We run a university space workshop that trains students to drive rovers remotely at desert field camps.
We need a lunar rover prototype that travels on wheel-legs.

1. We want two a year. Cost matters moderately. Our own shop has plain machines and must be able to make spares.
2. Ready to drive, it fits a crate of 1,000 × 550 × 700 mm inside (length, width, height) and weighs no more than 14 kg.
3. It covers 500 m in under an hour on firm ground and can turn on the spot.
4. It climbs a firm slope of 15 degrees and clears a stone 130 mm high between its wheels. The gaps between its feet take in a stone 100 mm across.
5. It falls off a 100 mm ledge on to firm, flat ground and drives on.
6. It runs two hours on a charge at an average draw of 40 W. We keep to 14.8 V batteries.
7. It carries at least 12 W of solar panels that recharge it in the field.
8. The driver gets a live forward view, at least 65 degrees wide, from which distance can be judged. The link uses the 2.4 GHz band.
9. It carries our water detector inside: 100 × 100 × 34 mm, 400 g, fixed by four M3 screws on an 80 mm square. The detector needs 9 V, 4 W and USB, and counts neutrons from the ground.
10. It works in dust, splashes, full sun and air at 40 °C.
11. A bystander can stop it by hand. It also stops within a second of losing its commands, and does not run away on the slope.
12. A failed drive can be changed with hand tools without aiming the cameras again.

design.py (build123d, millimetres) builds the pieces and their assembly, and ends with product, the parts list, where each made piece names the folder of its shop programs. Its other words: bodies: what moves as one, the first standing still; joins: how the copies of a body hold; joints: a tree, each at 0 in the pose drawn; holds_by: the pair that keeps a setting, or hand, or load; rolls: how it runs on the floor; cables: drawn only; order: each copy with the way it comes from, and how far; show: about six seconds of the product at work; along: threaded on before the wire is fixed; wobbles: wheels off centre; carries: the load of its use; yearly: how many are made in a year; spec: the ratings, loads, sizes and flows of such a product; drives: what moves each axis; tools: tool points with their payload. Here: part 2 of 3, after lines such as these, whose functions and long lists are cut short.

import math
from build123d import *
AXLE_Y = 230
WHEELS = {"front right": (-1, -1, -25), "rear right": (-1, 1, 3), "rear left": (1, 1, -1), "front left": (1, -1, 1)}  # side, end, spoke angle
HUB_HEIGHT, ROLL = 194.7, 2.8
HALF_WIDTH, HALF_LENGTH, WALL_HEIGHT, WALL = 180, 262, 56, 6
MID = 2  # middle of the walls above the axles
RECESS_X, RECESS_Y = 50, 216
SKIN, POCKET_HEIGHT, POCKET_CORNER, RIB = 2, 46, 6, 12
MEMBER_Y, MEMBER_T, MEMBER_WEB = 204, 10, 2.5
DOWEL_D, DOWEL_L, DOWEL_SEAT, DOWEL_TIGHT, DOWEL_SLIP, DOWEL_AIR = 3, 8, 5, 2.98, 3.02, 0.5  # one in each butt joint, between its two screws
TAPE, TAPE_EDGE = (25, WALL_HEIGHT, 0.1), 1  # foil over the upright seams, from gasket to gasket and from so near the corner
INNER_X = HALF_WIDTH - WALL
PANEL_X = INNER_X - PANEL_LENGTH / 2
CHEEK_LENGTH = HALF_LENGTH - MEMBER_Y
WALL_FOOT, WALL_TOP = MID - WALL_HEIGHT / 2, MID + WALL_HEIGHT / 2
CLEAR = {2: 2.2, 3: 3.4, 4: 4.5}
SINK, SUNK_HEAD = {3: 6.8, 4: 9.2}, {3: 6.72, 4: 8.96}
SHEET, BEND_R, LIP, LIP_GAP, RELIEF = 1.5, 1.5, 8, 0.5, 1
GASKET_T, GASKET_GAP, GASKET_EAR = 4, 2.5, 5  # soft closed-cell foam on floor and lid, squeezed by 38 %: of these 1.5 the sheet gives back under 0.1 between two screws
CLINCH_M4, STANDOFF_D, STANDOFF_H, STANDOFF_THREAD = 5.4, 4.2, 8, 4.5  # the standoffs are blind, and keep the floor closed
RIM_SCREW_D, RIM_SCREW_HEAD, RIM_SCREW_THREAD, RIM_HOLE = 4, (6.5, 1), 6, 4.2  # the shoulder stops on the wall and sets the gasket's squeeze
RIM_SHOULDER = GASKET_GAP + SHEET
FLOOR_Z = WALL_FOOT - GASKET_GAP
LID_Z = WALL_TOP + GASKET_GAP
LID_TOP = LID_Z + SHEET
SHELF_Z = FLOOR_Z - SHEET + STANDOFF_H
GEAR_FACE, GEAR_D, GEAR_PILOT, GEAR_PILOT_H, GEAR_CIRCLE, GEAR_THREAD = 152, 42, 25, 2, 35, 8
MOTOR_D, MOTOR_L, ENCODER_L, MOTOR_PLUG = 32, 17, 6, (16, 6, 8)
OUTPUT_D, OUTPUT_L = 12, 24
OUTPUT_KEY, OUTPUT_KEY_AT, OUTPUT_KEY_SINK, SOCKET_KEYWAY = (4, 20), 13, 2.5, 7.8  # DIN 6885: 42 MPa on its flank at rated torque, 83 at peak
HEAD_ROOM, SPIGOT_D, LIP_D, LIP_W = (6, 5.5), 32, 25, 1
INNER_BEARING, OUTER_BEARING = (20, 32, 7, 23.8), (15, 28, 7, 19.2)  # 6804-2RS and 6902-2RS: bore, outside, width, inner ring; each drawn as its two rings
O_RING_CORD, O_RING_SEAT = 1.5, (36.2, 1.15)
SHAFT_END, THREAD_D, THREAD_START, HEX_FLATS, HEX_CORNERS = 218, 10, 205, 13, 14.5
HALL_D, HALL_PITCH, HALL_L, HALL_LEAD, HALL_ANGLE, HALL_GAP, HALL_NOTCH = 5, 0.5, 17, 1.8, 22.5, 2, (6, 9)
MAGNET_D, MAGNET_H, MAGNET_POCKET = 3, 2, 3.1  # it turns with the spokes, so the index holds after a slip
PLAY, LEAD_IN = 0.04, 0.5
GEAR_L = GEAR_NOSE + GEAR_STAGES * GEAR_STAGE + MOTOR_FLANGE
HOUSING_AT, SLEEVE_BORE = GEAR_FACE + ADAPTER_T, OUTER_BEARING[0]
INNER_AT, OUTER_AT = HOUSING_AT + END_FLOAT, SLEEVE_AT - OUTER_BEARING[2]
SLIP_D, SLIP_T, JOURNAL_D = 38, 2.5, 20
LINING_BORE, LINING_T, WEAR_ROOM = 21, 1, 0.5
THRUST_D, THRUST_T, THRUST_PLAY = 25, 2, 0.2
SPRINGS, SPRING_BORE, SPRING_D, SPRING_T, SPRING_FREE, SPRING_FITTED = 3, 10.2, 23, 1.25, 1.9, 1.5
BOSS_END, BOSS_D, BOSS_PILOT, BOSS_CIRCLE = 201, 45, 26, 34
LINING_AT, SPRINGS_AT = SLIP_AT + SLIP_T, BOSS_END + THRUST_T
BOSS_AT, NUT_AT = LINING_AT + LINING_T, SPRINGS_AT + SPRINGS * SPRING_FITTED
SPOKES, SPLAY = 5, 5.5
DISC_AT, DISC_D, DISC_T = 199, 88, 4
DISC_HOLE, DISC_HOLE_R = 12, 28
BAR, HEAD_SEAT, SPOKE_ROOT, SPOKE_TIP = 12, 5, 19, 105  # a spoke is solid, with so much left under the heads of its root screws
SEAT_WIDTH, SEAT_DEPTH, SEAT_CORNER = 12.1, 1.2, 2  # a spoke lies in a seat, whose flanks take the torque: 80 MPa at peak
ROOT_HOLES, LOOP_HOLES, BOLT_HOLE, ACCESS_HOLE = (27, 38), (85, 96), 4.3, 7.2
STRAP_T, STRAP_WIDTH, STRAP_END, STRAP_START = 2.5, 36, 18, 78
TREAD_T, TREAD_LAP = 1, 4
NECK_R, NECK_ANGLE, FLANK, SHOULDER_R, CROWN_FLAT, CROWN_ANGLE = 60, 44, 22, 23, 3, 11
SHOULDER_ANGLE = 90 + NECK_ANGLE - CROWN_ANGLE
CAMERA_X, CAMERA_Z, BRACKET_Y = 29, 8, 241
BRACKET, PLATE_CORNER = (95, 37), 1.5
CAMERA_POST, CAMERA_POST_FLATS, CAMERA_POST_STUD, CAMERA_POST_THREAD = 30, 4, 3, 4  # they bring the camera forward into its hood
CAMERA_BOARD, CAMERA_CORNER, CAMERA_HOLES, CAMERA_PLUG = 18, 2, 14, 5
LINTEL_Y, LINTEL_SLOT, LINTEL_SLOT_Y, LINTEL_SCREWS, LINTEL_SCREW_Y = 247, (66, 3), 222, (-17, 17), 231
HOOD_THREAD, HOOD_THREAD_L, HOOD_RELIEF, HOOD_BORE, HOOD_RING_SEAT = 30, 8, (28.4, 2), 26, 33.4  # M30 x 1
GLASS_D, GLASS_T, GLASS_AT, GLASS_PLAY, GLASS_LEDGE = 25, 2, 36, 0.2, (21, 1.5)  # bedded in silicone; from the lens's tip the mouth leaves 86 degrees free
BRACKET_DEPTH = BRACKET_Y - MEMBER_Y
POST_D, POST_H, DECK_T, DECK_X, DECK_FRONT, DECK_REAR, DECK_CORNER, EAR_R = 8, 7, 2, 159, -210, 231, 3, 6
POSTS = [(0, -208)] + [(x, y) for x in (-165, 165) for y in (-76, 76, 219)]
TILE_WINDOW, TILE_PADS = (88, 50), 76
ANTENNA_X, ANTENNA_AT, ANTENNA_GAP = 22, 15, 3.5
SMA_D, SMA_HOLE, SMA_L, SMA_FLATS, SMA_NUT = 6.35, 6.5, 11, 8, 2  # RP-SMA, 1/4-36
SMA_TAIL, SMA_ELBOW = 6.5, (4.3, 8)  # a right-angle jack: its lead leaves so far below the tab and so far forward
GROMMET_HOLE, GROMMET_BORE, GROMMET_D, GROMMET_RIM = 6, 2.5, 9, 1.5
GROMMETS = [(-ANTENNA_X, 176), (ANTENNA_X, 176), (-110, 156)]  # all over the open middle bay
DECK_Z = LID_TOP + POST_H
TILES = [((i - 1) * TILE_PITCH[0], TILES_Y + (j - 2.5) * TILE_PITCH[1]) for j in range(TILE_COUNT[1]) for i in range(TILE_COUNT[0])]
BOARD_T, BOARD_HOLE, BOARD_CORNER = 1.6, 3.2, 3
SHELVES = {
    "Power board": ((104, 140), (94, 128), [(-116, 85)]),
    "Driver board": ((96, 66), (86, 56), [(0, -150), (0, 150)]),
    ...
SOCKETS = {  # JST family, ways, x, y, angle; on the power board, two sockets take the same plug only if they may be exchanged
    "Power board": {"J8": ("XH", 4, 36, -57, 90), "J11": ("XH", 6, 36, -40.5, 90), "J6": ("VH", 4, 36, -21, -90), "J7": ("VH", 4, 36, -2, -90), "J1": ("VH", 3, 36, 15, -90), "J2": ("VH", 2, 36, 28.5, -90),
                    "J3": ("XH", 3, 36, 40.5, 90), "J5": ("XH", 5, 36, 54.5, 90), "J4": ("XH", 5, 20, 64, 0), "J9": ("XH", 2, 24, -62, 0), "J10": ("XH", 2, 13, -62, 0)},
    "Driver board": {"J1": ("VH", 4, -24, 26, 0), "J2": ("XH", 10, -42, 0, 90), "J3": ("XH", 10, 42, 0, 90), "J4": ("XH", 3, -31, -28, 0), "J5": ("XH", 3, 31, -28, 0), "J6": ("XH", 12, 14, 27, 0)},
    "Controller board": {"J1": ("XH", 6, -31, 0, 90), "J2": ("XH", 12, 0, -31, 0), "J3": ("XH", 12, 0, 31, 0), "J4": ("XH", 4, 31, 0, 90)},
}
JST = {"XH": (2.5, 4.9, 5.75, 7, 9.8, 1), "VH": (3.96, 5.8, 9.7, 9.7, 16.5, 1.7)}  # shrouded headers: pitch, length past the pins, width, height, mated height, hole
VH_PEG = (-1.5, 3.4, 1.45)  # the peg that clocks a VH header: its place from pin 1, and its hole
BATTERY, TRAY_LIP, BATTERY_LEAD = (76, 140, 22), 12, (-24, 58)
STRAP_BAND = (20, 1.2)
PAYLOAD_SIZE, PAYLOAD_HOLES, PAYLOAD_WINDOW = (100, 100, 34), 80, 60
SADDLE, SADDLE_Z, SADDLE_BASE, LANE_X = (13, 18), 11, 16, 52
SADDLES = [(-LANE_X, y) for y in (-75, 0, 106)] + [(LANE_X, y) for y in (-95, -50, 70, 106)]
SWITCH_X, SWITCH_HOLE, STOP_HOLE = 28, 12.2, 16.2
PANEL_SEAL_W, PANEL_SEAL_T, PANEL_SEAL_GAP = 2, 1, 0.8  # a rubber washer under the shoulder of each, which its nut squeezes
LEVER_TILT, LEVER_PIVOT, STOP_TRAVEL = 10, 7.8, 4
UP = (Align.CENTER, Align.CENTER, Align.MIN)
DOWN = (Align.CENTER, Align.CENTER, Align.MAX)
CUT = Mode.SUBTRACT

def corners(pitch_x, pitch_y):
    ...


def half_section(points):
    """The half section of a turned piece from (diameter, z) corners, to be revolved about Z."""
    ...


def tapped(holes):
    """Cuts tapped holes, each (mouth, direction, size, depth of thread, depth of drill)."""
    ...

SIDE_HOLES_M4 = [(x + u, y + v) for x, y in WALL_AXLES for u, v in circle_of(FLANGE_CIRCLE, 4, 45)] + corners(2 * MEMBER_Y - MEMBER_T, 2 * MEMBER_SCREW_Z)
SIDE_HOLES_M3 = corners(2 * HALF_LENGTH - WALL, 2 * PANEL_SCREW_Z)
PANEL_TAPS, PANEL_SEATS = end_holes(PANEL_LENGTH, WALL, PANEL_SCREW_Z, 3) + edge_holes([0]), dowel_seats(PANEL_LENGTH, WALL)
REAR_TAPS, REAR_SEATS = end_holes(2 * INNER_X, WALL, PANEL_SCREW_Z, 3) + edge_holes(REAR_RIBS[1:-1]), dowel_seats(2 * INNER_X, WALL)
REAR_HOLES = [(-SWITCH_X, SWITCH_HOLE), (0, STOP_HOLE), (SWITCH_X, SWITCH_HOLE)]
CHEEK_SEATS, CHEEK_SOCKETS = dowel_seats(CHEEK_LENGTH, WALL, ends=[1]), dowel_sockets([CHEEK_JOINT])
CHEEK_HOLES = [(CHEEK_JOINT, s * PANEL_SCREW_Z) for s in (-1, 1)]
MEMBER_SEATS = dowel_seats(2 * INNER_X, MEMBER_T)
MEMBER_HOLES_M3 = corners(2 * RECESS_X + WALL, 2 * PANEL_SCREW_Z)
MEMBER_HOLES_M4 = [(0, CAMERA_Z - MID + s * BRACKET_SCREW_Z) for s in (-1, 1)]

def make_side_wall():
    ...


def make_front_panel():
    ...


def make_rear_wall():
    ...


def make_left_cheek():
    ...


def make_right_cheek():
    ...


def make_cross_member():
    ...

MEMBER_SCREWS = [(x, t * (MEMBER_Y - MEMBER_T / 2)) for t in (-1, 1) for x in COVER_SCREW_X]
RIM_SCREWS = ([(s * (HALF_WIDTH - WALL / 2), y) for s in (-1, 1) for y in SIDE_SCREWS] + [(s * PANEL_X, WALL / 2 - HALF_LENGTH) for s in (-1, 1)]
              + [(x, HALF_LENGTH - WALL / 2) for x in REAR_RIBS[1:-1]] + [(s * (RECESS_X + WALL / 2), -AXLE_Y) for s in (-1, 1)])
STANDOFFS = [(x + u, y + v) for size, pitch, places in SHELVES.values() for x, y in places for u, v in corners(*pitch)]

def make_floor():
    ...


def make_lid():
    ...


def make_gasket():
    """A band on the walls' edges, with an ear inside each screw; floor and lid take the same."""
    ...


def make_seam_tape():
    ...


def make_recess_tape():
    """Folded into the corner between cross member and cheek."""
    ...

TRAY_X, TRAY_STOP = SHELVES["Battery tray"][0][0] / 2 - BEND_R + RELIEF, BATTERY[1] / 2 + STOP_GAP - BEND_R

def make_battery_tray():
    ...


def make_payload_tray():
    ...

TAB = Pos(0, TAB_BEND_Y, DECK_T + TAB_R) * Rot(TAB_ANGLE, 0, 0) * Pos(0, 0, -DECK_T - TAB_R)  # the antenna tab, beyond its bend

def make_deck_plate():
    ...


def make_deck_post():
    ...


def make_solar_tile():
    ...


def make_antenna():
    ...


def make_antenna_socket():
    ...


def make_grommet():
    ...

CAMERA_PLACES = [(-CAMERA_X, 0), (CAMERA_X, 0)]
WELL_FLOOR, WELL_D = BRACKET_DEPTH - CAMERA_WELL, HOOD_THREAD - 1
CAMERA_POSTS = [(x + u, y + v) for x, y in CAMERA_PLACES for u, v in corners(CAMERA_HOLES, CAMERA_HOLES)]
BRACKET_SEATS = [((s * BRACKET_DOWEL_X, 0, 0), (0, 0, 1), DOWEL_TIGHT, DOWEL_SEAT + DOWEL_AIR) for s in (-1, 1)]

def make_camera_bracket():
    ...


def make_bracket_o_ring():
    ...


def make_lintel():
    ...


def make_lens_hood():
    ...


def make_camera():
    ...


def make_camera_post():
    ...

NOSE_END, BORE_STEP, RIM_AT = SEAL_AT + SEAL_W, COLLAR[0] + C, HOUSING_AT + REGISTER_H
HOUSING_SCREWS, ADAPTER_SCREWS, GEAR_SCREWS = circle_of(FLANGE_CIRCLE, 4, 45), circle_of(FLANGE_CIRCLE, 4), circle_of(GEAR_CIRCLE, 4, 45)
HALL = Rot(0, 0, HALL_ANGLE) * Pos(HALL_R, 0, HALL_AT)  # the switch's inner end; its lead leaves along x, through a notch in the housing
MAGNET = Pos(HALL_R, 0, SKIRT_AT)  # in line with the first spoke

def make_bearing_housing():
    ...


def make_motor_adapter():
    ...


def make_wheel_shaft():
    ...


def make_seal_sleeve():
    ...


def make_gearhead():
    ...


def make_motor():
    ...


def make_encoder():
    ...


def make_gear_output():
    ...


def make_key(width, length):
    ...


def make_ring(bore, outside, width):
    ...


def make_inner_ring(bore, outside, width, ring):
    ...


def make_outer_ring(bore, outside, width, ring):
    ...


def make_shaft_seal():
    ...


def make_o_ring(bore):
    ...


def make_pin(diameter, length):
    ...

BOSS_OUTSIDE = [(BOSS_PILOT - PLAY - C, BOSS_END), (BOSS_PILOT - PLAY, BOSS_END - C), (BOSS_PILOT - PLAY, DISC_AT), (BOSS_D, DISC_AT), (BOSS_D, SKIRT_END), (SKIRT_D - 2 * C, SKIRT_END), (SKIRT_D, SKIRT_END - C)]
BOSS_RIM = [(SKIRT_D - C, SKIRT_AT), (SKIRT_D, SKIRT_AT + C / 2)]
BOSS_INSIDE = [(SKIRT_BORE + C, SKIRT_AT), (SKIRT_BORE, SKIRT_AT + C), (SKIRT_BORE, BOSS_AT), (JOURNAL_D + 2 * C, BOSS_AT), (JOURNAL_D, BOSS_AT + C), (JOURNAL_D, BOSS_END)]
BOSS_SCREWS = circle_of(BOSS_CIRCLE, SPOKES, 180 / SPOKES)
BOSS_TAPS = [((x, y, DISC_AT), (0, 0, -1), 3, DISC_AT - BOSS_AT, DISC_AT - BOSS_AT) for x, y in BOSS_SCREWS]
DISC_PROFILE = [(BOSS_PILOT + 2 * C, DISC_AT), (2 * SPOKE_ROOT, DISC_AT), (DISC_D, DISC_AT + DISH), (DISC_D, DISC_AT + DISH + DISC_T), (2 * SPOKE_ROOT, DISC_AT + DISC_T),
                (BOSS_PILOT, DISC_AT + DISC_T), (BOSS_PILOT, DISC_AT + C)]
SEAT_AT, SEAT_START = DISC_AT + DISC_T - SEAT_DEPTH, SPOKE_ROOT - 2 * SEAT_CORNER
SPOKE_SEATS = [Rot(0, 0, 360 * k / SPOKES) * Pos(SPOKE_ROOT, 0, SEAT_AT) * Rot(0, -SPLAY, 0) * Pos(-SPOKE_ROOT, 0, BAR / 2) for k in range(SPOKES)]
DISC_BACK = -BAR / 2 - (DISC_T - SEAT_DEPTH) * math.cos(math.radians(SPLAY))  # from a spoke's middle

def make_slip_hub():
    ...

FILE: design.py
def make_hub_boss():
    with BuildPart() as boss:
        revolve(half_section(BOSS_OUTSIDE + BOSS_RIM[::-1] + BOSS_INSIDE), Axis.Z)
        tapped(BOSS_TAPS)
        with Locations(MAGNET):
            Cylinder(MAGNET_POCKET / 2, MAGNET_H, align=UP, mode=CUT)
            with Locations((0, 0, MAGNET_H)):
                Cone(MAGNET_POCKET / 2, 0, 0.3 * MAGNET_POCKET, align=UP, mode=CUT)  # the drill's point takes the glue
    return boss.part


def make_thrust_washer():
    """It turns with the shaft, so that a slip never works on springs and nut."""
    with BuildPart() as washer:
        with BuildSketch():
            Circle(THRUST_D / 2)
            RegularPolygon((HEX_FLATS + THRUST_PLAY) / 2, 6, major_radius=False, mode=CUT)
        extrude(amount=THRUST_T)
    return washer.part


def make_disc_spring():
    """As fitted: 0.4 lower than when free."""
    with BuildPart() as spring:
        revolve(half_section([(SPRING_D, 0), (SPRING_D, SPRING_T), (SPRING_BORE, SPRING_FITTED), (SPRING_BORE, SPRING_FITTED - SPRING_T)]), Axis.Z)
    return spring.part


def spoke_seat():
    """The room for one spoke: level at its closed end, then rising with the dish."""
    with BuildPart(mode=Mode.PRIVATE) as room:
        with BuildSketch(Plane.XY.offset(SEAT_AT)):
            with Locations((SEAT_START, 0)):
                RectangleRounded(DISC_D / 2, SEAT_WIDTH, SEAT_CORNER, align=(Align.MIN, Align.CENTER))
        extrude(amount=BAR)
        split(bisect_by=Plane(SPOKE_SEATS[0]).offset(-BAR / 2))
    return room.part


def make_hub_disc():
    with BuildPart() as disc:
        revolve(half_section(DISC_PROFILE), Axis.Z)
        with PolarLocations(0, SPOKES):
            add(spoke_seat(), mode=CUT)
        with Locations((0, 0, DISC_AT + DISC_T)):
            with PolarLocations(DISC_HOLE_R, SPOKES, 180 / SPOKES):
                Hole(DISC_HOLE / 2)
            with Locations(*BOSS_SCREWS):
                CounterSinkHole(CLEAR[3] / 2, SINK[3] / 2, counter_sink_angle=90)
        with Locations(*[seat * Pos(r, 0, 0) for seat in SPOKE_SEATS for r in ROOT_HOLES]):
            Hole(BOLT_HOLE / 2)
    return disc.part


def make_spoke():
    with BuildPart() as spoke:
        with BuildSketch(Plane.YZ.offset(SPOKE_ROOT)):
            Rectangle(BAR, BAR)
        extrude(amount=SPOKE_TIP - SPOKE_ROOT)
        with Locations(*[(r, 0, HEAD_SEAT - BAR / 2) for r in ROOT_HOLES]):
            Cylinder(ACCESS_HOLE / 2, BAR, align=UP, mode=CUT)  # the screw's head is sunk in the outer face
            Hole(BOLT_HOLE / 2)
        with Locations(*[Location((r, 0, 0), (90, 0, 0)) for r in LOOP_HOLES]):
            Hole(BOLT_HOLE / 2)
    return spoke.part


def crown_radius():
    """The crown closes the loop from one shoulder to the other."""
    neck, crown = math.radians(NECK_ANGLE), math.radians(CROWN_ANGLE)
    half_span = (BAR + STRAP_T) / 2 + NECK_R * (1 - math.cos(neck)) + FLANK * math.sin(neck) + SHOULDER_R * (math.sin(crown) - math.cos(neck)) - CROWN_FLAT * math.cos(crown)
    return half_span / math.sin(crown)


def loop_line(off):
    """One side of the loop, so far outside the strap's middle: end, neck, flank, shoulder, flat, and the whole crown."""
    with BuildLine(mode=Mode.PRIVATE):
        across = (BAR + STRAP_T) / 2 + off
        end = Line((STRAP_START, across), (SPOKE_TIP, across))
        neck = JernArc(end @ 1, end % 1, NECK_R - off, NECK_ANGLE)
        flank = Line(neck @ 1, neck @ 1 + (neck % 1) * FLANK)
        shoulder = JernArc(flank @ 1, flank % 1, SHOULDER_R + off, -SHOULDER_ANGLE)
        flat = Line(shoulder @ 1, shoulder @ 1 + (shoulder % 1) * CROWN_FLAT)
        crown = JernArc(flat @ 1, flat % 1, crown_radius() + off, -2 * CROWN_ANGLE)
    return end, neck, flank, shoulder, flat, crown


def tread_start(off):
    return loop_line(off)[2] @ (1 - TREAD_LAP / FLANK)


def make_tread():
    with BuildPart() as tread:
        with BuildSketch():
            with BuildLine():
                inside, outside = STRAP_T / 2, STRAP_T / 2 + TREAD_T
                sides = [Line(tread_start(inside), tread_start(outside))]
                for off in (inside, outside):
                    end, neck, flank, shoulder, flat, crown = loop_line(off)
                    sides += [Line(tread_start(off), flank @ 1), shoulder, flat]
                    add([shoulder, flat, crown])
                mirror(sides, Plane.XZ)
            make_face()
        extrude(amount=STRAP_WIDTH / 2, both=True)
    return tread.part


def make_loop():
    """The foot and its spring: 76 N/mm. At the outer screw 35 MPa in walking and 110 at peak torque; 350 at most after a drop of 100 onto two wheels, at any angle of the spokes."""
    with BuildPart() as loop:
        with BuildSketch():
            with BuildLine():
                sides = [Line((STRAP_START, BAR / 2), (STRAP_START, BAR / 2 + STRAP_T))]
                for off in (-STRAP_T / 2, STRAP_T / 2):
                    *side, crown = loop_line(off)
                    sides += side
                    add([*side, crown])
                mirror(sides, Plane.XZ)
            make_face()
        extrude(amount=STRAP_WIDTH / 2, both=True)
        with BuildSketch(Plane.XZ):
            for s in (-1, 1):
                Polygon(*[(STRAP_START, s * STRAP_END / 2), (SPOKE_TIP, s * STRAP_WIDTH / 2), (STRAP_START, s * STRAP_WIDTH / 2)][::s], align=None)
            with Locations(*[(r, 0) for r in LOOP_HOLES]):
                Circle(BOLT_HOLE / 2)
        extrude(amount=BAR, both=True, mode=CUT)
    return loop.part


# ---------------------------------------------------------------- boards and bought electrics

def socket_pins(family, ways):
    return [((k - (ways - 1) / 2) * JST[family][0], 0) for k in range(ways)]


def bare_board(name):
    size, pitch, places = SHELVES[name]
    with BuildPart(mode=Mode.PRIVATE) as board:
        with BuildSketch():
            RectangleRounded(*size, BOARD_CORNER)
            with Locations(*corners(*pitch)):
                Circle(BOARD_HOLE / 2, mode=CUT)
            for family, ways, x, y, angle in SOCKETS.get(name, {}).values():
                with Locations(Location((x, y), angle)):
                    with Locations(*socket_pins(family, ways)):
                        Circle(JST[family][5] / 2, mode=CUT)
                    if family == "VH":
                        with Locations((socket_pins(family, ways)[0][0] + VH_PEG[0], VH_PEG[1])):
                            Circle(VH_PEG[2] / 2, mode=CUT)
        extrude(amount=BOARD_T)
    return board.part


def make_power_board():
    return bare_board("Power board")


def make_driver_board():
    return bare_board("Driver board")


def make_controller_board():
    return bare_board("Controller board")


def make_connector(family, ways):
    """A JST header with its keyed plug in it."""
    pitch, extra, width, height, mated, hole = JST[family]
    length = (ways - 1) * pitch + extra
    with BuildPart() as connector:
        with Locations((0, -0.5, 0)):
            Box(length, width, height, align=UP)
            Box(length - 1.6, width - 1.6, mated, align=UP)
            with Locations((0, -width / 2, height)):
                Box(length - 4, 0.8, height / 2, align=(Align.CENTER, Align.MIN, Align.MAX), mode=CUT)  # keyway
        with Locations(*socket_pins(family, ways)):
            Cylinder(0.42 * hole, 2 * BOARD_T, align=DOWN)
    return connector.part


# Parts on the bought boards: x, y, width, length, height, foot above the board
COMPUTER_PARTS = {"usb": (0, -35, 33, 17, 16, 0), "usb 1": (9, -51, 12, 15, 7, 0.5), "usb 2": (9, -51, 12, 15, 7, 8.5), "usb 3": (-9, -51, 12, 15, 7, 8.5),
                  "network": (6, 33, 16, 21, 14, 0), "network plug": (6, 49, 12, 11, 9, 2), "supply": (-21, 5, 6, 8, 10, 0), "serial": (21, 5, 6, 13, 10, 0), "heat sink": (0, -4, 22, 22, 9, 0)}
RADIO_PARTS = {"network": (8, -35, 16, 21, 14, 0), "network plug": (8, -51, 12, 11, 9, 2), "supply": (-22, -20, 6, 8, 10, 0), "shield": (0, 8, 40, 36, 4, 0),
               "aerial 1": (-12, 36, 4, 4, 7, 0), "aerial 2": (4, 36, 4, 4, 7, 0)}


def make_board_parts(parts):
    with BuildPart() as fitted:
        for x, y, width, length, height, foot in parts.values():
            with Locations((x, y, BOARD_T + foot)):
                Box(width, length, height, align=UP)
    return fitted.part


def make_battery():
    with BuildPart() as pack:
        Box(*BATTERY, align=UP)
        fillet(pack.edges().filter_by(Axis.Y), 8)
    return pack.part


def make_battery_strap():
    width, thick = STRAP_BAND
    outer = TRAY_X + BEND_R + SHEET
    with BuildPart() as strap:
        with BuildSketch(Plane.XZ) as band:
            Polygon((-outer, 0), (outer, 0), (outer, TRAY_LIP), (BATTERY[0] / 2, SHEET + BATTERY[2] - 2), (BATTERY[0] / 2 - 4, SHEET + BATTERY[2]),
                    (4 - BATTERY[0] / 2, SHEET + BATTERY[2]), (-BATTERY[0] / 2, SHEET + BATTERY[2] - 2), (-outer, TRAY_LIP), align=None)
            inside = band.sketch
            offset(amount=thick)
            add(inside, mode=CUT)
        extrude(amount=width / 2, both=True)
    return strap.part


def make_wire_saddle():
    with BuildPart() as saddle:
        Box(SADDLE_BASE, SADDLE_BASE, 2, align=UP)
        with BuildSketch(Plane.XZ):
            Rectangle(4, SADDLE_Z - FLOOR_Z, align=(Align.CENTER, Align.MIN))
            with Locations((0, SADDLE_Z - FLOOR_Z)):
                RectangleRounded(SADDLE[0] + 3, SADDLE[1] + 3, 3)
                RectangleRounded(*SADDLE, 1.5, mode=CUT)
        extrude(amount=2.5, both=True)
    return saddle.part


def make_main_switch():
    with BuildPart() as switch:
        Box(29, 17.5, 20, align=DOWN)
        Cylinder(6, 12, align=UP)
        with Locations((0, 0, 3)):
            Cylinder(4.4, 12, align=UP, mode=CUT)
        with Locations((-9.5, 0, -20), (0, 0, -20)):
            Box(0.8, 6.3, 8, align=DOWN)
    return switch.part


def make_main_lever():
    with BuildPart() as lever:
        with Locations(Location((0, 0, LEVER_PIVOT), (0, -LEVER_TILT, 0))):
            Sphere(4.3)
            Cone(2, 2.5, 17, align=UP)
            with Locations((0, 0, 17)):
                Sphere(2.5)
    return lever.part


def make_stop_body():
    with BuildPart() as body:
        Cylinder(10, 5, align=UP)
        fillet(body.edges().group_by(Axis.Z)[-1], 1.2)
        Cylinder(8, 9.5, align=DOWN)
        with Locations((0, 0, -9.5)):
            Box(11, 11, 18.5, align=DOWN)  # contact block
        with Locations((0, 0, 5)):
            Cylinder(6.7, 2 * STOP_TRAVEL + 2, mode=CUT)
        with Locations((-3, 0, -28), (3, 0, -28)):
            Box(0.5, 2.8, 6, align=DOWN)
    return body.part


def make_stop_head():
    with BuildPart() as head:
        with Locations((0, 0, 13)):
            Cylinder(15, 14, align=UP)
        fillet(head.edges().group_by(Axis.Z)[-1], 7)
        with Locations((0, 0, STOP_TRAVEL)):
            Cylinder(6.6, 10, align=UP)
    return head.part


def make_charge_socket():
    with BuildPart() as socket:
        Cylinder(6, 14, align=DOWN)
        Cylinder(6 + PANEL_SEAL_W, 2, align=UP)
        with Locations((0, 0, 2)):
            Cylinder(3.15, 10, align=DOWN, mode=CUT)
            Cylinder(1.2, 10, align=DOWN)
        with Locations((0, 0, -14), (0, -4, -14)):
            Box(2.2, 0.4, 4.5, align=DOWN)
    return socket.part


def make_panel_seal(bore):
    with BuildPart() as seal:
        Cylinder(bore / 2 + PANEL_SEAL_W, PANEL_SEAL_T, align=UP)
        Hole(bore / 2)
    return seal.part

# ---------------------------------------------------------------- standard fasteners

def make_screw(kind, d, length):
    """ISO 4762 cap, ISO 7380 button or ISO 10642 countersunk screw."""
    head = {("cap", 2): (3.8, 2, 1.5), ("cap", 3): (5.5, 3, 2.5), ("cap", 4): (7, 4, 3), ("button", 3): (5.7, 1.65, 2), ("sunk", 3): (SUNK_HEAD[3], 0, 2), ("sunk", 4): (SUNK_HEAD[4], 0, 2.5)}
    across, high, key = head[kind, d]
    outline = {"cap": [(d, 0), (across, 0), (across, 0.9 * high), (0.9 * across, high)], "button": [(d, 0), (across, 0), (across, 0.25), (0.8 * across, 0.65 * high), (0.45 * across, high)],
               "sunk": [(d, (d - across) / 2), (across, 0)]}[kind]
    with BuildPart() as screw:
        revolve(half_section([(0, -length), (0.8 * d, -length), (d, 0.1 * d - length), *outline, (0, high)]), Axis.Z)
        with BuildSketch(Plane.XY.offset(high)):
            RegularPolygon(key / 2, 6, major_radius=False)
        extrude(amount=-0.4 * d, mode=CUT)
    return screw.part


def make_nut(d, flats, height, collar=0):
    with BuildPart() as nut:
        with BuildSketch():
            RegularPolygon(flats / 2, 6, major_radius=False)
        extrude(amount=height)
        edge = 0.06 * flats
        revolve(half_section([(0, 0), (flats, 0), (1.2 * flats, edge), (1.2 * flats, height - edge), (flats, height), (0, height)]), Axis.Z, mode=Mode.INTERSECT)
        if collar:
            with Locations((0, 0, height)):
                Cone(0.47 * flats, 0.4 * flats, collar, align=UP)
        Hole(d / 2)
    return nut.part


def make_rim_screw():
    (across, high), shoulder = RIM_SCREW_HEAD, RIM_SCREW_D - PLAY
    seat, tip = -RIM_SHOULDER, -RIM_SHOULDER - RIM_SCREW_THREAD
    with BuildPart() as screw:
        revolve(half_section([(0, tip), (2.4, tip), (3, tip + 0.3), (3, seat), (shoulder, seat), (shoulder, 0), (across, 0), (across, high - 0.3), (across - 0.6, high), (0, high)]), Axis.Z)
        with BuildSketch(Plane.XY.offset(high)):
            RegularPolygon(1, 6, major_radius=False)
        extrude(amount=-2 * high, mode=CUT)
    return screw.part


def make_standoff():
    with BuildPart() as standoff:
        Cylinder(STANDOFF_D / 2, STANDOFF_H, align=UP)
        with Locations((0, 0, STANDOFF_H)):
            Hole(1.5, STANDOFF_THREAD)
    return standoff.part


def make_clinch_nut():
    with BuildPart() as nut:
        Cylinder(3.95, 2, align=UP)
        Cylinder(CLINCH_M4 / 2, 0.9, align=DOWN)
        Hole(2)
    return nut.part


# ---------------------------------------------------------------- places

ROVER = Pos(0, 0, HUB_HEIGHT) * Rot(0, ROLL, 0)
SIDES = (-1, 1)


def frame(origin, z_dir, x_dir=None):
    return ROVER * Plane(origin, x_dir, z_dir).location


def at(x, y, z):
    return ROVER * Pos(x, y, z)


FLIP = Rot(180, 0, 0)
AXLES = [frame((0, end * AXLE_Y, 0), (side, 0, 0), (0, 0, 1)) for side, end, angle in WHEELS.values()]
HUBS = [axle * Rot(0, 0, side * angle) for axle, (side, end, angle) in zip(AXLES, WHEELS.values())]
MOTORS = [axle * Pos(0, 0, GEAR_FACE) * Rot(0, 0, 0 if side == end else 180) for axle, (side, end, angle) in zip(AXLES, WHEELS.values())]  # plugs point inward
SPRING_STACK = [Pos(0, 0, SPRINGS_AT + (k + k % 2) * SPRING_FITTED) * Rot(180 * (k % 2), 0, 0) for k in range(SPRINGS)]  # in series
LEGS = [hub * seat for hub in HUBS for seat in SPOKE_SEATS]
SIDE_WALLS = [frame((s * HALF_WIDTH, 0, MID), (-s, 0, 0), (0, -s, 0)) for s in SIDES]
MEMBERS = [frame((0, s * MEMBER_Y, MID), (0, -s, 0), (s, 0, 0)) for s in SIDES]
PANELS = [frame((s * PANEL_X, -HALF_LENGTH, MID), (0, 1, 0), (-1, 0, 0)) for s in SIDES]
REAR_WALL = frame((0, HALF_LENGTH, MID), (0, -1, 0), (1, 0, 0))
TAPE_IN = TAPE_EDGE + TAPE[0] / 2
SEAMS = [frame((s * x, end * HALF_LENGTH, MID), (0, end, 0), (1, 0, 0)) for s in SIDES for x, end in ((RECESS_X + TAPE_IN, -1), (HALF_WIDTH - TAPE_IN, -1), (HALF_WIDTH - TAPE_IN, 1))]
RECESS_SEAMS = [frame((s * RECESS_X, -MEMBER_Y, MID), (0, 0, s), (-s, 0, 0)) for s in SIDES]
CHEEKS = [frame((s * RECESS_X, CHEEK_LENGTH / 2 - HALF_LENGTH, MID), (s, 0, 0), (0, 1, 0)) for s in SIDES]
CAMERA_BRACKET = frame((0, -MEMBER_Y, CAMERA_Z), (0, -1, 0), (1, 0, 0))
CAMERAS = [CAMERA_BRACKET * Pos(x, y, WELL_FLOOR + CAMERA_POST) for x, y in CAMERA_PLACES]
HOODS = [CAMERA_BRACKET * Pos(x, y, BRACKET_DEPTH) for x, y in CAMERA_PLACES]
LINTEL_Z = CAMERA_Z + BRACKET[1] / 2
ANTENNAS = [at(0, 0, DECK_Z) * TAB * Pos(s * ANTENNA_X, ANTENNA_AT, 0) for s in SIDES]
SWITCH_SEAT, STOP_SEAT, CHARGE_SEAT = [frame((x, HALF_LENGTH, MID), (0, 1, 0), (0, 0, 1)) for x, hole in REAR_HOLES]
MAIN_SWITCH, STOP_BUTTON, CHARGE_SOCKET = SWITCH_SEAT * Pos(0, 0, -SKIN - PANEL_SEAL_GAP), STOP_SEAT * Pos(0, 0, PANEL_SEAL_GAP), CHARGE_SEAT * Pos(0, 0, PANEL_SEAL_GAP)
SHELF = {name: [at(x, y, SHELF_Z) for x, y in places] for name, (size, pitch, places) in SHELVES.items()}
SHELF_SCREWS = [place * Pos(u, v, SHEET if "tray" in name else BOARD_T) for name, places in SHELF.items() for place in places for u, v in corners(*SHELVES[name][1])]
DOWELLED = {"Cross member-1": (MEMBERS[0], MEMBER_SEATS), "Cross member-2": (MEMBERS[1], MEMBER_SEATS), "Front panel-1": (PANELS[0], PANEL_SEATS), "Front panel-2": (PANELS[1], PANEL_SEATS),
            "Right cheek-1": (CHEEKS[0], CHEEK_SEATS), "Left cheek-1": (CHEEKS[1], CHEEK_SEATS), "Rear wall-1": (REAR_WALL, REAR_SEATS), "Camera bracket-1": (CAMERA_BRACKET, BRACKET_SEATS)}
DOWELS = [(plate, place * Plane(mouth, z_dir=direction).location * Pos(0, 0, DOWEL_SEAT - DOWEL_L)) for plate, (place, seats) in DOWELLED.items() for mouth, direction, *size in seats]
CONNECTORS = {}  # (family, ways): the board and the place of each
for board, sockets in SOCKETS.items():
    for number, place in enumerate(SHELF[board], 1):
        for family, ways, x, y, angle in sockets.values():
            CONNECTORS.setdefault((family, ways), []).append((f"{board}-{number}", place * Pos(x, y, BOARD_T) * Rot(0, 0, angle)))


def copies(piece, places):
    return [place * piece for place in places]


def connectors(family, ways):
    return copies(make_connector(family, ways), [place for board, place in CONNECTORS[family, ways]])


if __name__ == "__main__":
    lock_nut, button_m3x5, button_m3x8, cap_m4x14 = make_nut(4, 7, 3.2, 1.8), make_screw("button", 3, 5), make_screw("button", 3, 8), make_screw("cap", 4, 14)
    cap_m4x10, rim_screw, gasket = make_screw("cap", 4, 10), make_rim_screw(), make_gasket()
    assembly = Compound(children=[
        *copies(make_side_wall(), SIDE_WALLS),  # Side wall
        *copies(make_cross_member(), MEMBERS),  # Cross member
        *copies(make_front_panel(), PANELS),  # Front panel
        CHEEKS[0] * make_right_cheek(),  # Right cheek-1
        CHEEKS[1] * make_left_cheek(),  # Left cheek-1
        REAR_WALL * make_rear_wall(),  # Rear wall-1
        *copies(make_pin(DOWEL_D, DOWEL_L), [place for plate, place in DOWELS]),  # Dowel
        *copies(make_seam_tape(), SEAMS),  # Seam tape
        *copies(make_recess_tape(), RECESS_SEAMS),  # Recess tape
        *copies(make_screw("cap", 3, 12), [wall * Pos(x, y, 0) * FLIP for wall in SIDE_WALLS for x, y in SIDE_HOLES_M3]),  # Corner screw
        *copies(cap_m4x14, [wall * Pos(x, y, 0) * FLIP for wall in SIDE_WALLS for x, y in SIDE_HOLES_M4[-4:]]),  # Member screw
        *copies(make_screw("button", 3, 12), [cheek * Pos(x, y, 0) * FLIP for cheek in CHEEKS for x, y in CHEEK_HOLES]),  # Panel screw
        *copies(button_m3x8, [MEMBERS[0] * Pos(x, y, MEMBER_WEB) for x, y in MEMBER_HOLES_M3]),  # Cheek screw
        at(0, 0, FLOOR_Z - SHEET) * make_floor(),  # Floor-1
        at(0, 0, FLOOR_Z + (GASKET_GAP - GASKET_T) / 2) * gasket,  # Floor gasket-1
        *copies(button_m3x8, [at(x, y, FLOOR_Z - SHEET) * FLIP for x, y in MEMBER_SCREWS]),  # Floor screw
        *copies(rim_screw, [at(x, y, FLOOR_Z - SHEET) * FLIP for x, y in RIM_SCREWS]),  # Floor rim screw
        *copies(make_standoff(), [at(x, y, FLOOR_Z - SHEET) for x, y in STANDOFFS]),  # Standoff
        at(0, 0, WALL_TOP + (GASKET_GAP - GASKET_T) / 2) * gasket,  # Lid gasket-1
        at(0, 0, LID_TOP) * Rot(0, 180, 0) * make_lid(),  # Lid-1
        *copies(rim_screw, [at(x, y, LID_TOP) for x, y in RIM_SCREWS]),  # Lid screw
        *copies(make_clinch_nut(), [at(x, y, LID_Z) * FLIP for x, y in POSTS]),  # Clinch nut
        *copies(make_grommet(), [at(x, y, LID_TOP) for x, y in GROMMETS]),  # Grommet
        *copies(make_deck_post(), [at(x, y, LID_TOP) for x, y in POSTS]),  # Deck post
        at(0, 0, DECK_Z) * make_deck_plate(),  # Deck plate-1
        *copies(cap_m4x14, [at(x, y, DECK_Z + DECK_T) for x, y in POSTS]),  # Deck screw
        *copies(make_solar_tile(), [at(x, y, DECK_Z + DECK_T) for x, y in TILES]),  # Solar tile
        *copies(make_antenna_socket(), ANTENNAS),  # Antenna socket
        *copies(make_nut(SMA_D, SMA_FLATS, SMA_NUT), [place * Pos(0, 0, DECK_T) for place in ANTENNAS]),  # Antenna nut
        *copies(make_antenna(), [place * Pos(0, 0, DECK_T + ANTENNA_GAP) for place in ANTENNAS]),  # Antenna
        CAMERA_BRACKET * make_camera_bracket(),  # Camera bracket-1
        *copies(cap_m4x10, [MEMBERS[0] * Pos(x, y, MEMBER_WEB) for x, y in MEMBER_HOLES_M4]),  # Bracket screw
        CAMERA_BRACKET * Pos(0, 0, O_RING_SEAT[1] / 2) * make_bracket_o_ring(),  # Bracket O ring-1
        *copies(make_camera_post(), [CAMERA_BRACKET * Pos(x, y, WELL_FLOOR) for x, y in CAMERA_POSTS]),  # Camera post
        *copies(make_camera(), CAMERAS),  # Camera
        *copies(make_screw("cap", 2, 5), [place * Pos(u, v, BOARD_T) for place in CAMERAS for u, v in corners(CAMERA_HOLES, CAMERA_HOLES)]),  # Camera screw
        *copies(make_lens_hood(), HOODS),  # Lens hood
        *copies(make_pin(GLASS_D, GLASS_T), [place * Pos(0, 0, GLASS_AT) for place in HOODS]),  # Hood window
        *copies(make_o_ring(HOOD_THREAD), [place * Pos(0, 0, -O_RING_SEAT[1] / 2) for place in HOODS]),  # Lens O ring
        at(0, 0, LINTEL_Z) * make_lintel(),  # Lintel-1
        *copies(button_m3x5, [at(x, -LINTEL_SCREW_Y, LINTEL_Z + SHEET) for x in LINTEL_SCREWS]),  # Lintel screw
        *copies(make_bearing_housing(), AXLES),  # Bearing housing
        *copies(cap_m4x14, [axle * Pos(x, y, HALF_WIDTH) for axle in AXLES for x, y in HOUSING_SCREWS]),  # Housing screw
        *copies(make_o_ring(SPIGOT_D), [axle * Pos(0, 0, INNER_X + O_RING_SEAT[1] / 2) for axle in AXLES]),  # Housing O ring
        *copies(make_outer_ring(*OUTER_BEARING), [axle * Pos(0, 0, OUTER_AT) for axle in AXLES]),  # Bearing outer ring
        *copies(make_inner_ring(*OUTER_BEARING), [hub * Pos(0, 0, OUTER_AT) for hub in HUBS]),  # Bearing inner ring
        *copies(make_outer_ring(*INNER_BEARING), [axle * Pos(0, 0, INNER_AT) for axle in AXLES]),  # Inboard bearing outer ring
        *copies(make_inner_ring(*INNER_BEARING), [hub * Pos(0, 0, INNER_AT) for hub in HUBS]),  # Inboard bearing inner ring
        *copies(make_shaft_seal(), [axle * Pos(0, 0, NOSE_END) * FLIP for axle in AXLES]),  # Shaft seal
        *copies(make_pin(HALL_D, HALL_L), [axle * HALL for axle in AXLES]),  # Index switch
        *copies(make_motor_adapter(), AXLES),  # Motor adapter
        *copies(make_screw("cap", 3, 16), [axle * Pos(x, y, INNER_X - HEAD_ROOM[1]) for axle in AXLES for x, y in ADAPTER_SCREWS]),  # Adapter screw
        *copies(make_screw("sunk", 4, 12), [axle * Pos(x, y, HOUSING_AT - (SINK[4] - SUNK_HEAD[4]) / 2) for axle in AXLES for x, y in GEAR_SCREWS]),  # Gearhead screw
        *copies(make_gearhead(), MOTORS),  # Gearhead
        *copies(make_motor(), MOTORS),  # Motor
        *copies(make_encoder(), MOTORS),  # Encoder
        *copies(make_gear_output(), [hub * Pos(0, 0, GEAR_FACE) for hub in HUBS]),  # Gear output
        *copies(make_key(*OUTPUT_KEY), [hub * Pos(OUTPUT_D / 2 - OUTPUT_KEY_SINK, 0, GEAR_FACE + OUTPUT_KEY_AT) for hub in HUBS]),  # Output key
        *copies(make_wheel_shaft(), HUBS),  # Wheel shaft
        *copies(make_pin(MAGNET_D, MAGNET_H), [hub * MAGNET for hub in HUBS]),  # Index magnet
        *copies(make_seal_sleeve(), HUBS),  # Seal sleeve
        *copies(make_slip_hub(), HUBS),  # Slip hub
        *copies(make_ring(LINING_BORE, SLIP_D, LINING_T), [hub * Pos(0, 0, LINING_AT) for hub in HUBS]),  # Friction lining
        *copies(make_hub_boss(), HUBS),  # Hub boss
        *copies(make_hub_disc(), HUBS),  # Hub disc
        *copies(make_screw("sunk", 3, 8), [hub * Pos(x, y, DISC_AT + DISC_T - (SINK[3] - SUNK_HEAD[3]) / 2) for hub in HUBS for x, y in BOSS_SCREWS]),  # Boss screw
        *copies(make_thrust_washer(), [hub * Pos(0, 0, BOSS_END) for hub in HUBS]),  # Thrust washer
        *copies(make_disc_spring(), [hub * place for hub in HUBS for place in SPRING_STACK]),  # Disc spring
        *copies(make_nut(THREAD_D, 16, 8.4), [hub * Pos(0, 0, NUT_AT) for hub in HUBS]),  # Wheel nut
        *copies(make_spoke(), LEGS),  # Spoke
        *copies(cap_m4x14, [leg * Pos(r, 0, HEAD_SEAT - BAR / 2) for leg in LEGS for r in ROOT_HOLES]),  # Spoke screw
        *copies(lock_nut, [leg * Pos(r, 0, DISC_BACK) * FLIP for leg in LEGS for r in ROOT_HOLES]),  # Spoke nut
        *copies(make_loop(), LEGS),  # Loop
        *copies(make_tread(), LEGS),  # Tread
        *copies(make_screw("cap", 4, 25), [leg * Pos(r, BAR / 2 + STRAP_T, 0) * Rot(-90, 0, 0) for leg in LEGS for r in LOOP_HOLES]),  # Loop screw
        *copies(lock_nut, [leg * Pos(r, -BAR / 2 - STRAP_T, 0) * Rot(90, 0, 0) for leg in LEGS for r in LOOP_HOLES]),  # Loop nut
        *copies(make_power_board(), SHELF["Power board"]),  # Power board
        *copies(make_driver_board(), SHELF["Driver board"]),  # Driver board
        *copies(make_controller_board(), SHELF["Controller board"]),  # Controller board
        *connectors("VH", 2),  # Connector VH2
        *connectors("VH", 3),  # Connector VH3
        *connectors("VH", 4),  # Connector VH4
        *connectors("XH", 2),  # Connector XH2
        *connectors("XH", 3),  # Connector XH3
        *connectors("XH", 4),  # Connector XH4
        *connectors("XH", 5),  # Connector XH5
        *connectors("XH", 6),  # Connector XH6
        *connectors("XH", 10),  # Connector XH10
        *connectors("XH", 12),  # Connector XH12
        *copies(bare_board("Computer"), SHELF["Computer"]),  # Computer
        *copies(make_board_parts(COMPUTER_PARTS), SHELF["Computer"]),  # Computer ports
        *copies(bare_board("Radio"), SHELF["Radio"]),  # Radio
        *copies(make_board_parts(RADIO_PARTS), SHELF["Radio"]),  # Radio ports
        *copies(make_battery_tray(), SHELF["Battery tray"]),  # Battery tray
        SHELF["Battery tray"][0] * Pos(0, 0, SHEET) * make_battery(),  # Battery-1
        *copies(make_battery_strap(), [SHELF["Battery tray"][0] * Pos(0, s * BATTERY[1] / 4, 0) for s in SIDES]),  # Battery strap
        *copies(make_payload_tray(), SHELF["Payload tray"]),  # Payload tray
        *copies(button_m3x5, SHELF_SCREWS),  # Shelf screw
        *copies(make_wire_saddle(), [at(x, y, FLOOR_Z) for x, y in SADDLES]),  # Wire saddle
        MAIN_SWITCH * make_main_switch(),  # Main switch-1
        MAIN_SWITCH * make_main_lever(),  # Main lever-1
        *copies(make_nut(12, 14, 2.5), [SWITCH_SEAT, CHARGE_SEAT * Pos(0, 0, -SKIN) * FLIP]),  # Panel nut
        *copies(make_panel_seal(12), [MAIN_SWITCH, CHARGE_SOCKET * FLIP]),  # Panel seal
        STOP_BUTTON * FLIP * make_panel_seal(16),  # Stop seal-1
        STOP_BUTTON * make_stop_body(),  # Stop button-1
        STOP_BUTTON * make_stop_head(),  # Stop head-1
        STOP_SEAT * Pos(0, 0, -SKIN) * FLIP * make_nut(16, 19, 4),  # Stop nut-1
        CHARGE_SOCKET * make_charge_socket(),  # Charge socket-1
    ])


# ---------------------------------------------------------------- the product

def point(place, x=0, y=0, z=0):
    return [round(v, 3) for v in (place * Pos(x, y, z)).position]


def way(place, x=0, y=0, z=0):
    return [round(v, 5) for v in ((place * Pos(x, y, z)).position - place.position).normalized()]


def names(piece, count, batch=0):
    """The names of one batch of copies."""
    return [f"{piece}-{batch * count + k + 1}" for k in range(count)]


def put(parts, place, x=0, y=0, z=0):
    """A step of assembly: the parts come from x, y, z away, in the axes of that place."""
    return {"put": [parts] if isinstance(parts, str) else parts, "from": way(place, x, y, z), "travel": math.hypot(x, y, z)}


def cable(d, finish, *route):
    """A cable along a route of corners in rover axes, bent at a little over three diameters."""
    stops = [Vector(p) for p in route]
    runs = [(b - a).normalized() for a, b in zip(stops, stops[1:])]
    through = [(stops[0], runs[0])]
    for corner, before, after in zip(stops[1:], runs, runs[1:]):
        back = 3.1 * d * math.tan(math.radians(before.get_angle(after)) / 2)
        through += [(corner - before * back, before), (corner + after * back, after)]
    through.append((stops[-1], runs[-1]))
    return {"d": d, "finish": finish, "through": [["body", point(ROVER, *p), way(ROVER, *v)] for p, v in through]}


def local(place, x=0, y=0, z=0):
    return tuple((ROVER.inverse() * place * Pos(x, y, z)).position)


def plug(board, socket, height, number=0):
    """The first two corners of a cable that rises from a plug to that height."""
    family, ways, x, y, angle = SOCKETS[board][socket]
    top = local(SHELF[board][number] * Pos(x, y, BOARD_T) * Rot(0, 0, angle), 0, -0.5, JST[family][4])
    return [top, (*top[:2], height)]


def port(board, parts, name, height):
    x, y, width, length, high, foot = parts[name]
    top = local(SHELF[board][0], x, y, BOARD_T + foot + high)
    return [top, (*top[:2], height)]


def tail(board, parts, name, run):
    """The first two corners of a cable that leaves a lying plug along y."""
    x, y, width, length, high, foot = parts[name]
    end = local(SHELF[board][0], x, y + math.copysign(length / 2, run), BOARD_T + foot + high / 2)
    return [end, (end[0], end[1] + run, end[2])]

def harness():
    power, red, black, grey = "Power board", "red plastic", "black rubber", "grey plastic"
    battery_top = SHELF_Z + SHEET + BATTERY[2]
    cables = [
        cable(4, red, (*BATTERY_LEAD, battery_top), (*BATTERY_LEAD, 26), *plug(power, "J1", 26)[::-1]),
        cable(4, red, *plug(power, "J2", 16), (-SWITCH_X - 3, 184, 12), (-SWITCH_X - 3, 212, 10), (-SWITCH_X, 224, MID), local(MAIN_SWITCH, 0, 0, -28)),
        cable(2.5, "yellow plastic", *plug(power, "J3", 5), (-52, 184, 4), (-26, 188, 4), (-26, 212, 4), (-3, 216, MID), local(STOP_BUTTON, 0, -3, -34)),
        cable(3, black, *plug(power, "J5", 27), (SWITCH_X - 2, 140, 27), (SWITCH_X - 2, 166, 8), (SWITCH_X, 188, 5), (SWITCH_X, 220, MID), local(CHARGE_SOCKET, 0, 0, -18.5)),
        cable(4, red, *plug(power, "J6", 16), (-LANE_X - 3, 52, 16), (-LANE_X - 3, -106, 16), *plug("Driver board", "J1", 16)[::-1]),
        cable(4, red, *plug(power, "J7", 11), (-LANE_X + 2, 90, 11), (-LANE_X + 2, 120, 11), (-22, 140, 12), *plug("Driver board", "J1", 12, 1)[::-1]),
        cable(3, red, *plug(power, "J8", 6), (-LANE_X + 2, 22, 6), (-LANE_X + 2, -100, 6), (0, -100, 20), (70, -100, 24), *port("Computer", COMPUTER_PARTS, "supply", 24)[::-1]),
        cable(3, red, *plug(power, "J9", 26), (-60, 10, 26), (60, 30, 26), *port("Radio", RADIO_PARTS, "supply", 24)[::-1]),
        cable(3.5, grey, *plug(power, "J11", 11), *plug("Controller board", "J1", 20)[::-1]),
        cable(4.5, grey, *plug("Controller board", "J2", 9), (LANE_X, -21, 9), (LANE_X, -116, 9), *plug("Driver board", "J6", 9)[::-1]),
        cable(4.5, grey, *plug("Controller board", "J3", 9), (LANE_X, 41, 9), (LANE_X, 122, 9), (14, 140, 9), *plug("Driver board", "J6", 9, 1)[::-1]),
        cable(3, grey, *plug("Controller board", "J4", 6), *port("Computer", COMPUTER_PARTS, "serial", 6)[::-1]),
        cable(4, "blue plastic", *tail("Computer", COMPUTER_PARTS, "network plug", 13), (162, -31, -11), (162, 50, -11), *tail("Radio", RADIO_PARTS, "network plug", -13)[::-1]),
    ]
    bay = lambda x, z: local(SHELF["Payload tray"][0], x, (PAYLOAD_SIZE[1] + 10) / 2, SHEET + z)  # the payload's two leads are parked on the end of its tray
    cables += [
        cable(2.5, red, *plug(power, "J10", 6), bay(28, 18), bay(28, 0)),
        cable(3, black, *tail("Computer", COMPUTER_PARTS, "usb 3", -10), (78, -172, 2), (72, -120, 10), (66, -84, 14), (56, -66, 27), (-40, -34, 27), bay(-28, 34), bay(-28, 0)),
    ]
    cables += [
        cable(3, black, local(CAMERAS[0], z=-CAMERA_PLUG), (-CAMERA_X, -187, CAMERA_Z), (0, -187, 26), (100, -187, 28), (129, -187, 4), *tail("Computer", COMPUTER_PARTS, "usb 2", -10)[::-1]),
        cable(3, black, local(CAMERAS[1], z=-CAMERA_PLUG), (CAMERA_X, -188, CAMERA_Z), (58, -187, -13), *tail("Computer", COMPUTER_PARTS, "usb 1", -22)[::-1]),
    ]
    for (side, end, angle), motor, housing in zip(WHEELS.values(), MOTORS, AXLES):
        axle = int(end > 0)
        x, y, z = local(motor, 0, MOTOR_D / 2 + MOTOR_PLUG[1], 1 + MOTOR_PLUG[2] / 2 - GEAR_L - MOTOR_L)
        cables.append(cable(4.5, black, (x, y, z), (x + side * 2, end * 190, z), (x + side * 2, end * 160, 22), *plug("Driver board", "J3" if side > 0 else "J2", 22, axle)[::-1]))
        under_screw = side > 0 and end > 0  # a deck screw ends over this index switch: its lead stays low, and turns inward beside the cross member
        lead, (x, y, z) = [local(housing * HALL, out, 0, HALL_LEAD) for out in (HALL_D / 2, HALL_D / 2 + (4.5 if under_screw else 6.5))]
        turn = (x, end * 208, z) if under_screw else (side * 105, y, z)
        top = plug("Driver board", "J5" if side > 0 else "J4", 1, axle)
        cables.append(cable(2, grey, lead, (x, y, z), turn, (side * 85, end * 208, z), (side * 85, end * 208, 8), (side * 85, end * 186, 8),
                            (side * 78, end * 176, 0), (side * 60, top[1][1], 1), *top[::-1]))
    # The three leads from the deck lie in long loops: the lid, with the deck on it, stands beside the open box while they are plugged.
    for place, (x, y), name, level in zip(ANTENNAS, GROMMETS, ("aerial 1", "aerial 2"), (19, 15)):
        start, under_tile = local(place, 0, -SMA_ELBOW[1], -SMA_ELBOW[0]), DECK_Z + DECK_T - GROMMET_BORE / 2 - 0.1
        cables.append(cable(GROMMET_BORE, "brown plastic", start, (x, y + 40, DECK_Z - 4), (x, y + 18, under_tile), (x, y, under_tile), (x, y, level),
                            (x / 2, 88 + x / 4, level), (150 - x / 2, 88 + x / 4, level), *port("Radio", RADIO_PARTS, name, level)[::-1]))
    pads = lambda k, s: (TILES[k][0] + s * TILE_PADS / 2, TILES[k][1])
    jumper = lambda a, b: cable(1, red, (*a, DECK_Z + DECK_T), (*a, DECK_Z - 1.5), (*b, DECK_Z - 1.5), (*b, DECK_Z + DECK_T))
    cables += [jumper(pads(k, 1), pads(k + 1, -1)) for k in range(len(TILES)) if k % 3 < 2]
    cables += [jumper(pads(k + 1 + s, s), pads(k + 4 + s, s)) for k in range(0, len(TILES) - 3, 3) for s in SIDES]
    (x, y), sheath = GROMMETS[2], LID_TOP + 2
    for s, finish in ((-1, black), (1, red)):
        start = pads(len(TILES) - 2 + s, s)
        cables.append(cable(1, finish, (*start, DECK_Z + DECK_T), (*start, DECK_Z - 1.5), (x + s / 2, y, DECK_Z - 1.5), (x + s / 2, y, sheath)))
    cables.append(cable(GROMMET_BORE, black, (x, y, sheath), (x, y, 18), (x - 40, y + 10, 14), (x - 40, y - 90, 10), (x, y - 90, 8), *plug(power, "J4", 4)[::-1]))
    return cables


def drive_steps(k):
    """One drive, built on the bench. Each bearing is pressed on by its inner ring, from its own end of the shaft; then the shaft slides into the housing."""
    axle, hub, one = AXLES[k], HUBS[k], lambda piece: f"{piece}-{k + 1}"
    return [
        {"group": f"shaft {k}", "steps": [{"put": [one("Wheel shaft")]}, put([one("Inboard bearing outer ring"), one("Inboard bearing inner ring")], axle, z=-15),
                                          put([one("Bearing outer ring"), one("Bearing inner ring")], axle, z=45)]},
        {"group": f"motor {k}", "steps": [{"put": [one("Gearhead"), one("Motor"), one("Encoder"), one("Gear output")]}, put(one("Output key"), hub, x=10),
                                          put(one("Motor adapter"), axle, z=30), put(names("Gearhead screw", 4, k), axle, z=30)]},
        {"group": f"drive {k}", "steps": [{"put": [one("Bearing housing")]}, put(one("Shaft seal"), axle, z=10), put(f"@shaft {k}", axle, z=-65), put(one("Seal sleeve"), axle, z=40),
                                          put(f"@motor {k}", axle, z=-30), put(names("Adapter screw", 4, k), axle, z=25), put(one("Housing O ring"), axle, z=50)]},
    ]


def wheel_steps(k):
    """One wheel: spokes on the disc, each loop over its spoke's tip, then the boss. On the shaft it goes between slip hub and springs."""
    axle, feet, steps, one = AXLES[k], [], [], lambda piece: f"{piece}-{k + 1}"
    for n in range(SPOKES * k, SPOKES * k + SPOKES):
        feet.append({"group": f"foot {n}", "steps": [{"put": [f"Loop-{n + 1}"]}, {"put": [f"Tread-{n + 1}"], "in_place": "wound"}]})
        steps += [put(f"Spoke-{n + 1}", LEGS[n], z=20), put(names("Spoke screw", 2, n), LEGS[n], z=25), put(names("Spoke nut", 2, n), LEGS[n], z=-15),
                  put(f"@foot {n}", LEGS[n], x=35), put(names("Loop screw", 2, n), LEGS[n], y=30), put(names("Loop nut", 2, n), LEGS[n], y=-12)]
    return [*feet, {"group": f"boss {k}", "steps": [{"put": [one("Hub boss")]}, put(one("Index magnet"), axle, z=-10), put(one("Friction lining"), axle, z=-15)]},
            {"group": f"wheel {k}", "steps": [{"put": [one("Hub disc")]}, *steps, put(f"@boss {k}", axle, z=-15), put(names("Boss screw", SPOKES, k), axle, z=25)]},
            put(one("Slip hub"), axle, z=35), put(f"@wheel {k}", axle, z=40), put(one("Thrust washer"), axle, z=25),
            *[put(spring, axle, z=25) for spring in names("Disc spring", SPRINGS, k)], put(one("Wheel nut"), axle, z=25)]


SOLDERED = [(f"Connector {family}{ways}-{k}", board) for (family, ways), places in CONNECTORS.items() for k, (board, place) in enumerate(places, 1)]
BOARDS = ["Power board-1", "Driver board-1", "Driver board-2", "Controller board-1"]
CHEEK_NAMES = ["Right cheek-1", "Left cheek-1"]


def with_dowels(plate):
    """The steps that take a plate and press its dowels in."""
    return [{"put": [plate]}, *[put(f"Dowel-{k}", place, z=-10) for k, (owner, place) in enumerate(DOWELS, 1) if owner == plate]]


def sidelong(part, y=0, z=0):
    """A plate comes from behind or above, and moves sideways into the right wall with its dowel."""
    return {"put": [part], "path": [[round(v, 3) for v in (ROVER * Pos(move)).position - ROVER.position] for move in ((DOWEL_SEAT, 0, 0), (0, y, z))]}


def order():
    steps = [step for k in range(4) for step in drive_steps(k)]
    for k, drives in enumerate(((0, 1), (2, 3))):
        steps.append({"group": f"side {k}", "steps": [{"put": [f"Side wall-{k + 1}"]}, *[step for n in drives for step in (
            put(f"Index switch-{n + 1}", AXLES[n], z=-20), put(f"@drive {n}", AXLES[n], z=-50), put(names("Housing screw", 4, n), AXLES[n], z=20))]]})
        steps.append({"group": f"cheek {k}", "steps": with_dowels(CHEEK_NAMES[k])})
        steps.append({"group": f"front {k}", "steps": [*with_dowels(f"Front panel-{k + 1}"), put(f"@cheek {k}", CHEEKS[k], z=-15), put(names("Panel screw", 2, k), CHEEKS[k], z=-20)]})
    steps += [
        *[{"group": f"hood {k}", "steps": [{"put": [f"Lens hood-{k}"]}, put(f"Hood window-{k}", ROVER, y=-15), put(f"Lens O ring-{k}", ROVER, y=15)]} for k in (1, 2)],
        # Each camera is focused and locked on its posts; then its hood is screwed on over it.
        {"group": "cameras", "steps": [*with_dowels("Camera bracket-1"), put("Bracket O ring-1", ROVER, y=10), put(names("Camera post", len(CAMERA_POSTS)), ROVER, y=-30), put(names("Camera", 2), ROVER, y=-15),
                                       put(names("Camera screw", len(CAMERA_POSTS)), ROVER, y=-30), put("@hood 1", ROVER, y=-50), put("@hood 2", ROVER, y=-50),
                                       put("Lintel-1", ROVER, z=10), put(names("Lintel screw", 2), ROVER, z=15)]},
        {"group": "rear member", "steps": with_dowels("Cross member-2")},
        {"group": "switch", "steps": [{"put": ["Main switch-1", "Main lever-1"]}, put("Panel seal-1", ROVER, y=35)]},
        {"group": "socket", "steps": [{"put": ["Charge socket-1"]}, put("Panel seal-2", ROVER, y=-25)]},
        {"group": "button", "steps": [{"put": ["Stop button-1", "Stop head-1"]}, put("Stop seal-1", ROVER, y=-40)]},
        {"group": "rear", "steps": [*with_dowels("Rear wall-1"), put("@switch", ROVER, y=-40), put("Panel nut-1", ROVER, y=35), put("@socket", ROVER, y=25), put("Panel nut-2", ROVER, y=-25),
                                    put("@button", ROVER, y=40), put("Stop nut-1", ROVER, y=-40)]},
        {"group": "floor", "steps": [{"put": ["Floor-1"]}, put(names("Standoff", len(STANDOFFS)), ROVER, z=-12), put(names("Wire saddle", len(SADDLES)), ROVER, z=15), put("Floor gasket-1", ROVER, z=50)]},
        {"group": "deck", "steps": [{"put": ["Deck plate-1"]}, put(names("Solar tile", len(TILES)), ROVER, z=10), put(names("Antenna socket", 2), ANTENNAS[0], z=-15), put(names("Antenna nut", 2), ANTENNAS[0], z=15)]},
        # Lid and deck become one unit on the bench, where the three leads are threaded through the grommets and then get their plugs.
        {"group": "lid", "steps": [{"put": ["Lid-1"]}, put(names("Clinch nut", len(POSTS)), ROVER, z=-12), put(names("Grommet", len(GROMMETS)), ROVER, z=10), put("Lid gasket-1", ROVER, z=-15),
                                   put(names("Deck post", len(POSTS)), ROVER, z=15), put("@deck", ROVER, z=20), put(names("Deck screw", len(POSTS)), ROVER, z=20)]},
        {"group": "battery", "steps": [{"put": ["Battery tray-1"]}, put("Battery-1", ROVER, z=30), {"put": names("Battery strap", 2), "in_place": "wound"}]},
        *[{"group": board, "steps": [{"put": [board]}, put([connector for connector, on in SOLDERED if on == board], ROVER, z=10)]} for board in BOARDS],
        *with_dowels("Cross member-1"), put("@front 0", ROVER, y=-20), put("@front 1", ROVER, y=-20), put(names("Cheek screw", 4), ROVER, y=20),
        *[put(f"Recess tape-{k}", place, x=5, y=5) for k, place in enumerate(RECESS_SEAMS, 1)], put("@cameras", ROVER, y=-70), put(names("Bracket screw", 2), ROVER, y=20),
        # For service a side wall draws off again with its two drives, once lid and floor are off; the cameras stay where they are.
        put("@side 0", ROVER, x=-135), put(names("Member screw", 2) + names("Corner screw", 2), ROVER, x=-20),
        sidelong("@rear member", z=70), sidelong("@rear", y=50), put(names("Member screw", 2, 1) + names("Corner screw", 2, 1), ROVER, x=-20),
        put("@side 1", ROVER, x=135), put(names("Member screw", 4, 1) + names("Corner screw", 4, 1), ROVER, x=20),
        *[put(f"Seam tape-{k}", place, z=5) for k, place in enumerate(SEAMS, 1)],
        put("@floor", ROVER, z=-60), put(names("Floor screw", len(MEMBER_SCREWS)), ROVER, z=-15), put(names("Floor rim screw", len(RIM_SCREWS)), ROVER, z=-15),
        *[put(f"@{board}", ROVER, z=60) for board in BOARDS], put(["Computer-1", "Computer ports-1"], ROVER, z=60), put(["Radio-1", "Radio ports-1"], ROVER, z=60),
        put("@battery", ROVER, z=60), put("Payload tray-1", ROVER, z=60), put(names("Shelf screw", len(STANDOFFS)), ROVER, z=60),
        put("@lid", ROVER, z=20), put(names("Lid screw", len(RIM_SCREWS)), ROVER, z=15), put(names("Antenna", 2), ANTENNAS[0], z=15),
    ]
    return steps + [step for k in range(4) for step in wheel_steps(k)]


def made(name, material, finish, **more):
    return {name: {"folder": name.lower().replace(" ", "_"), "material": material, "finish": finish, **more}}
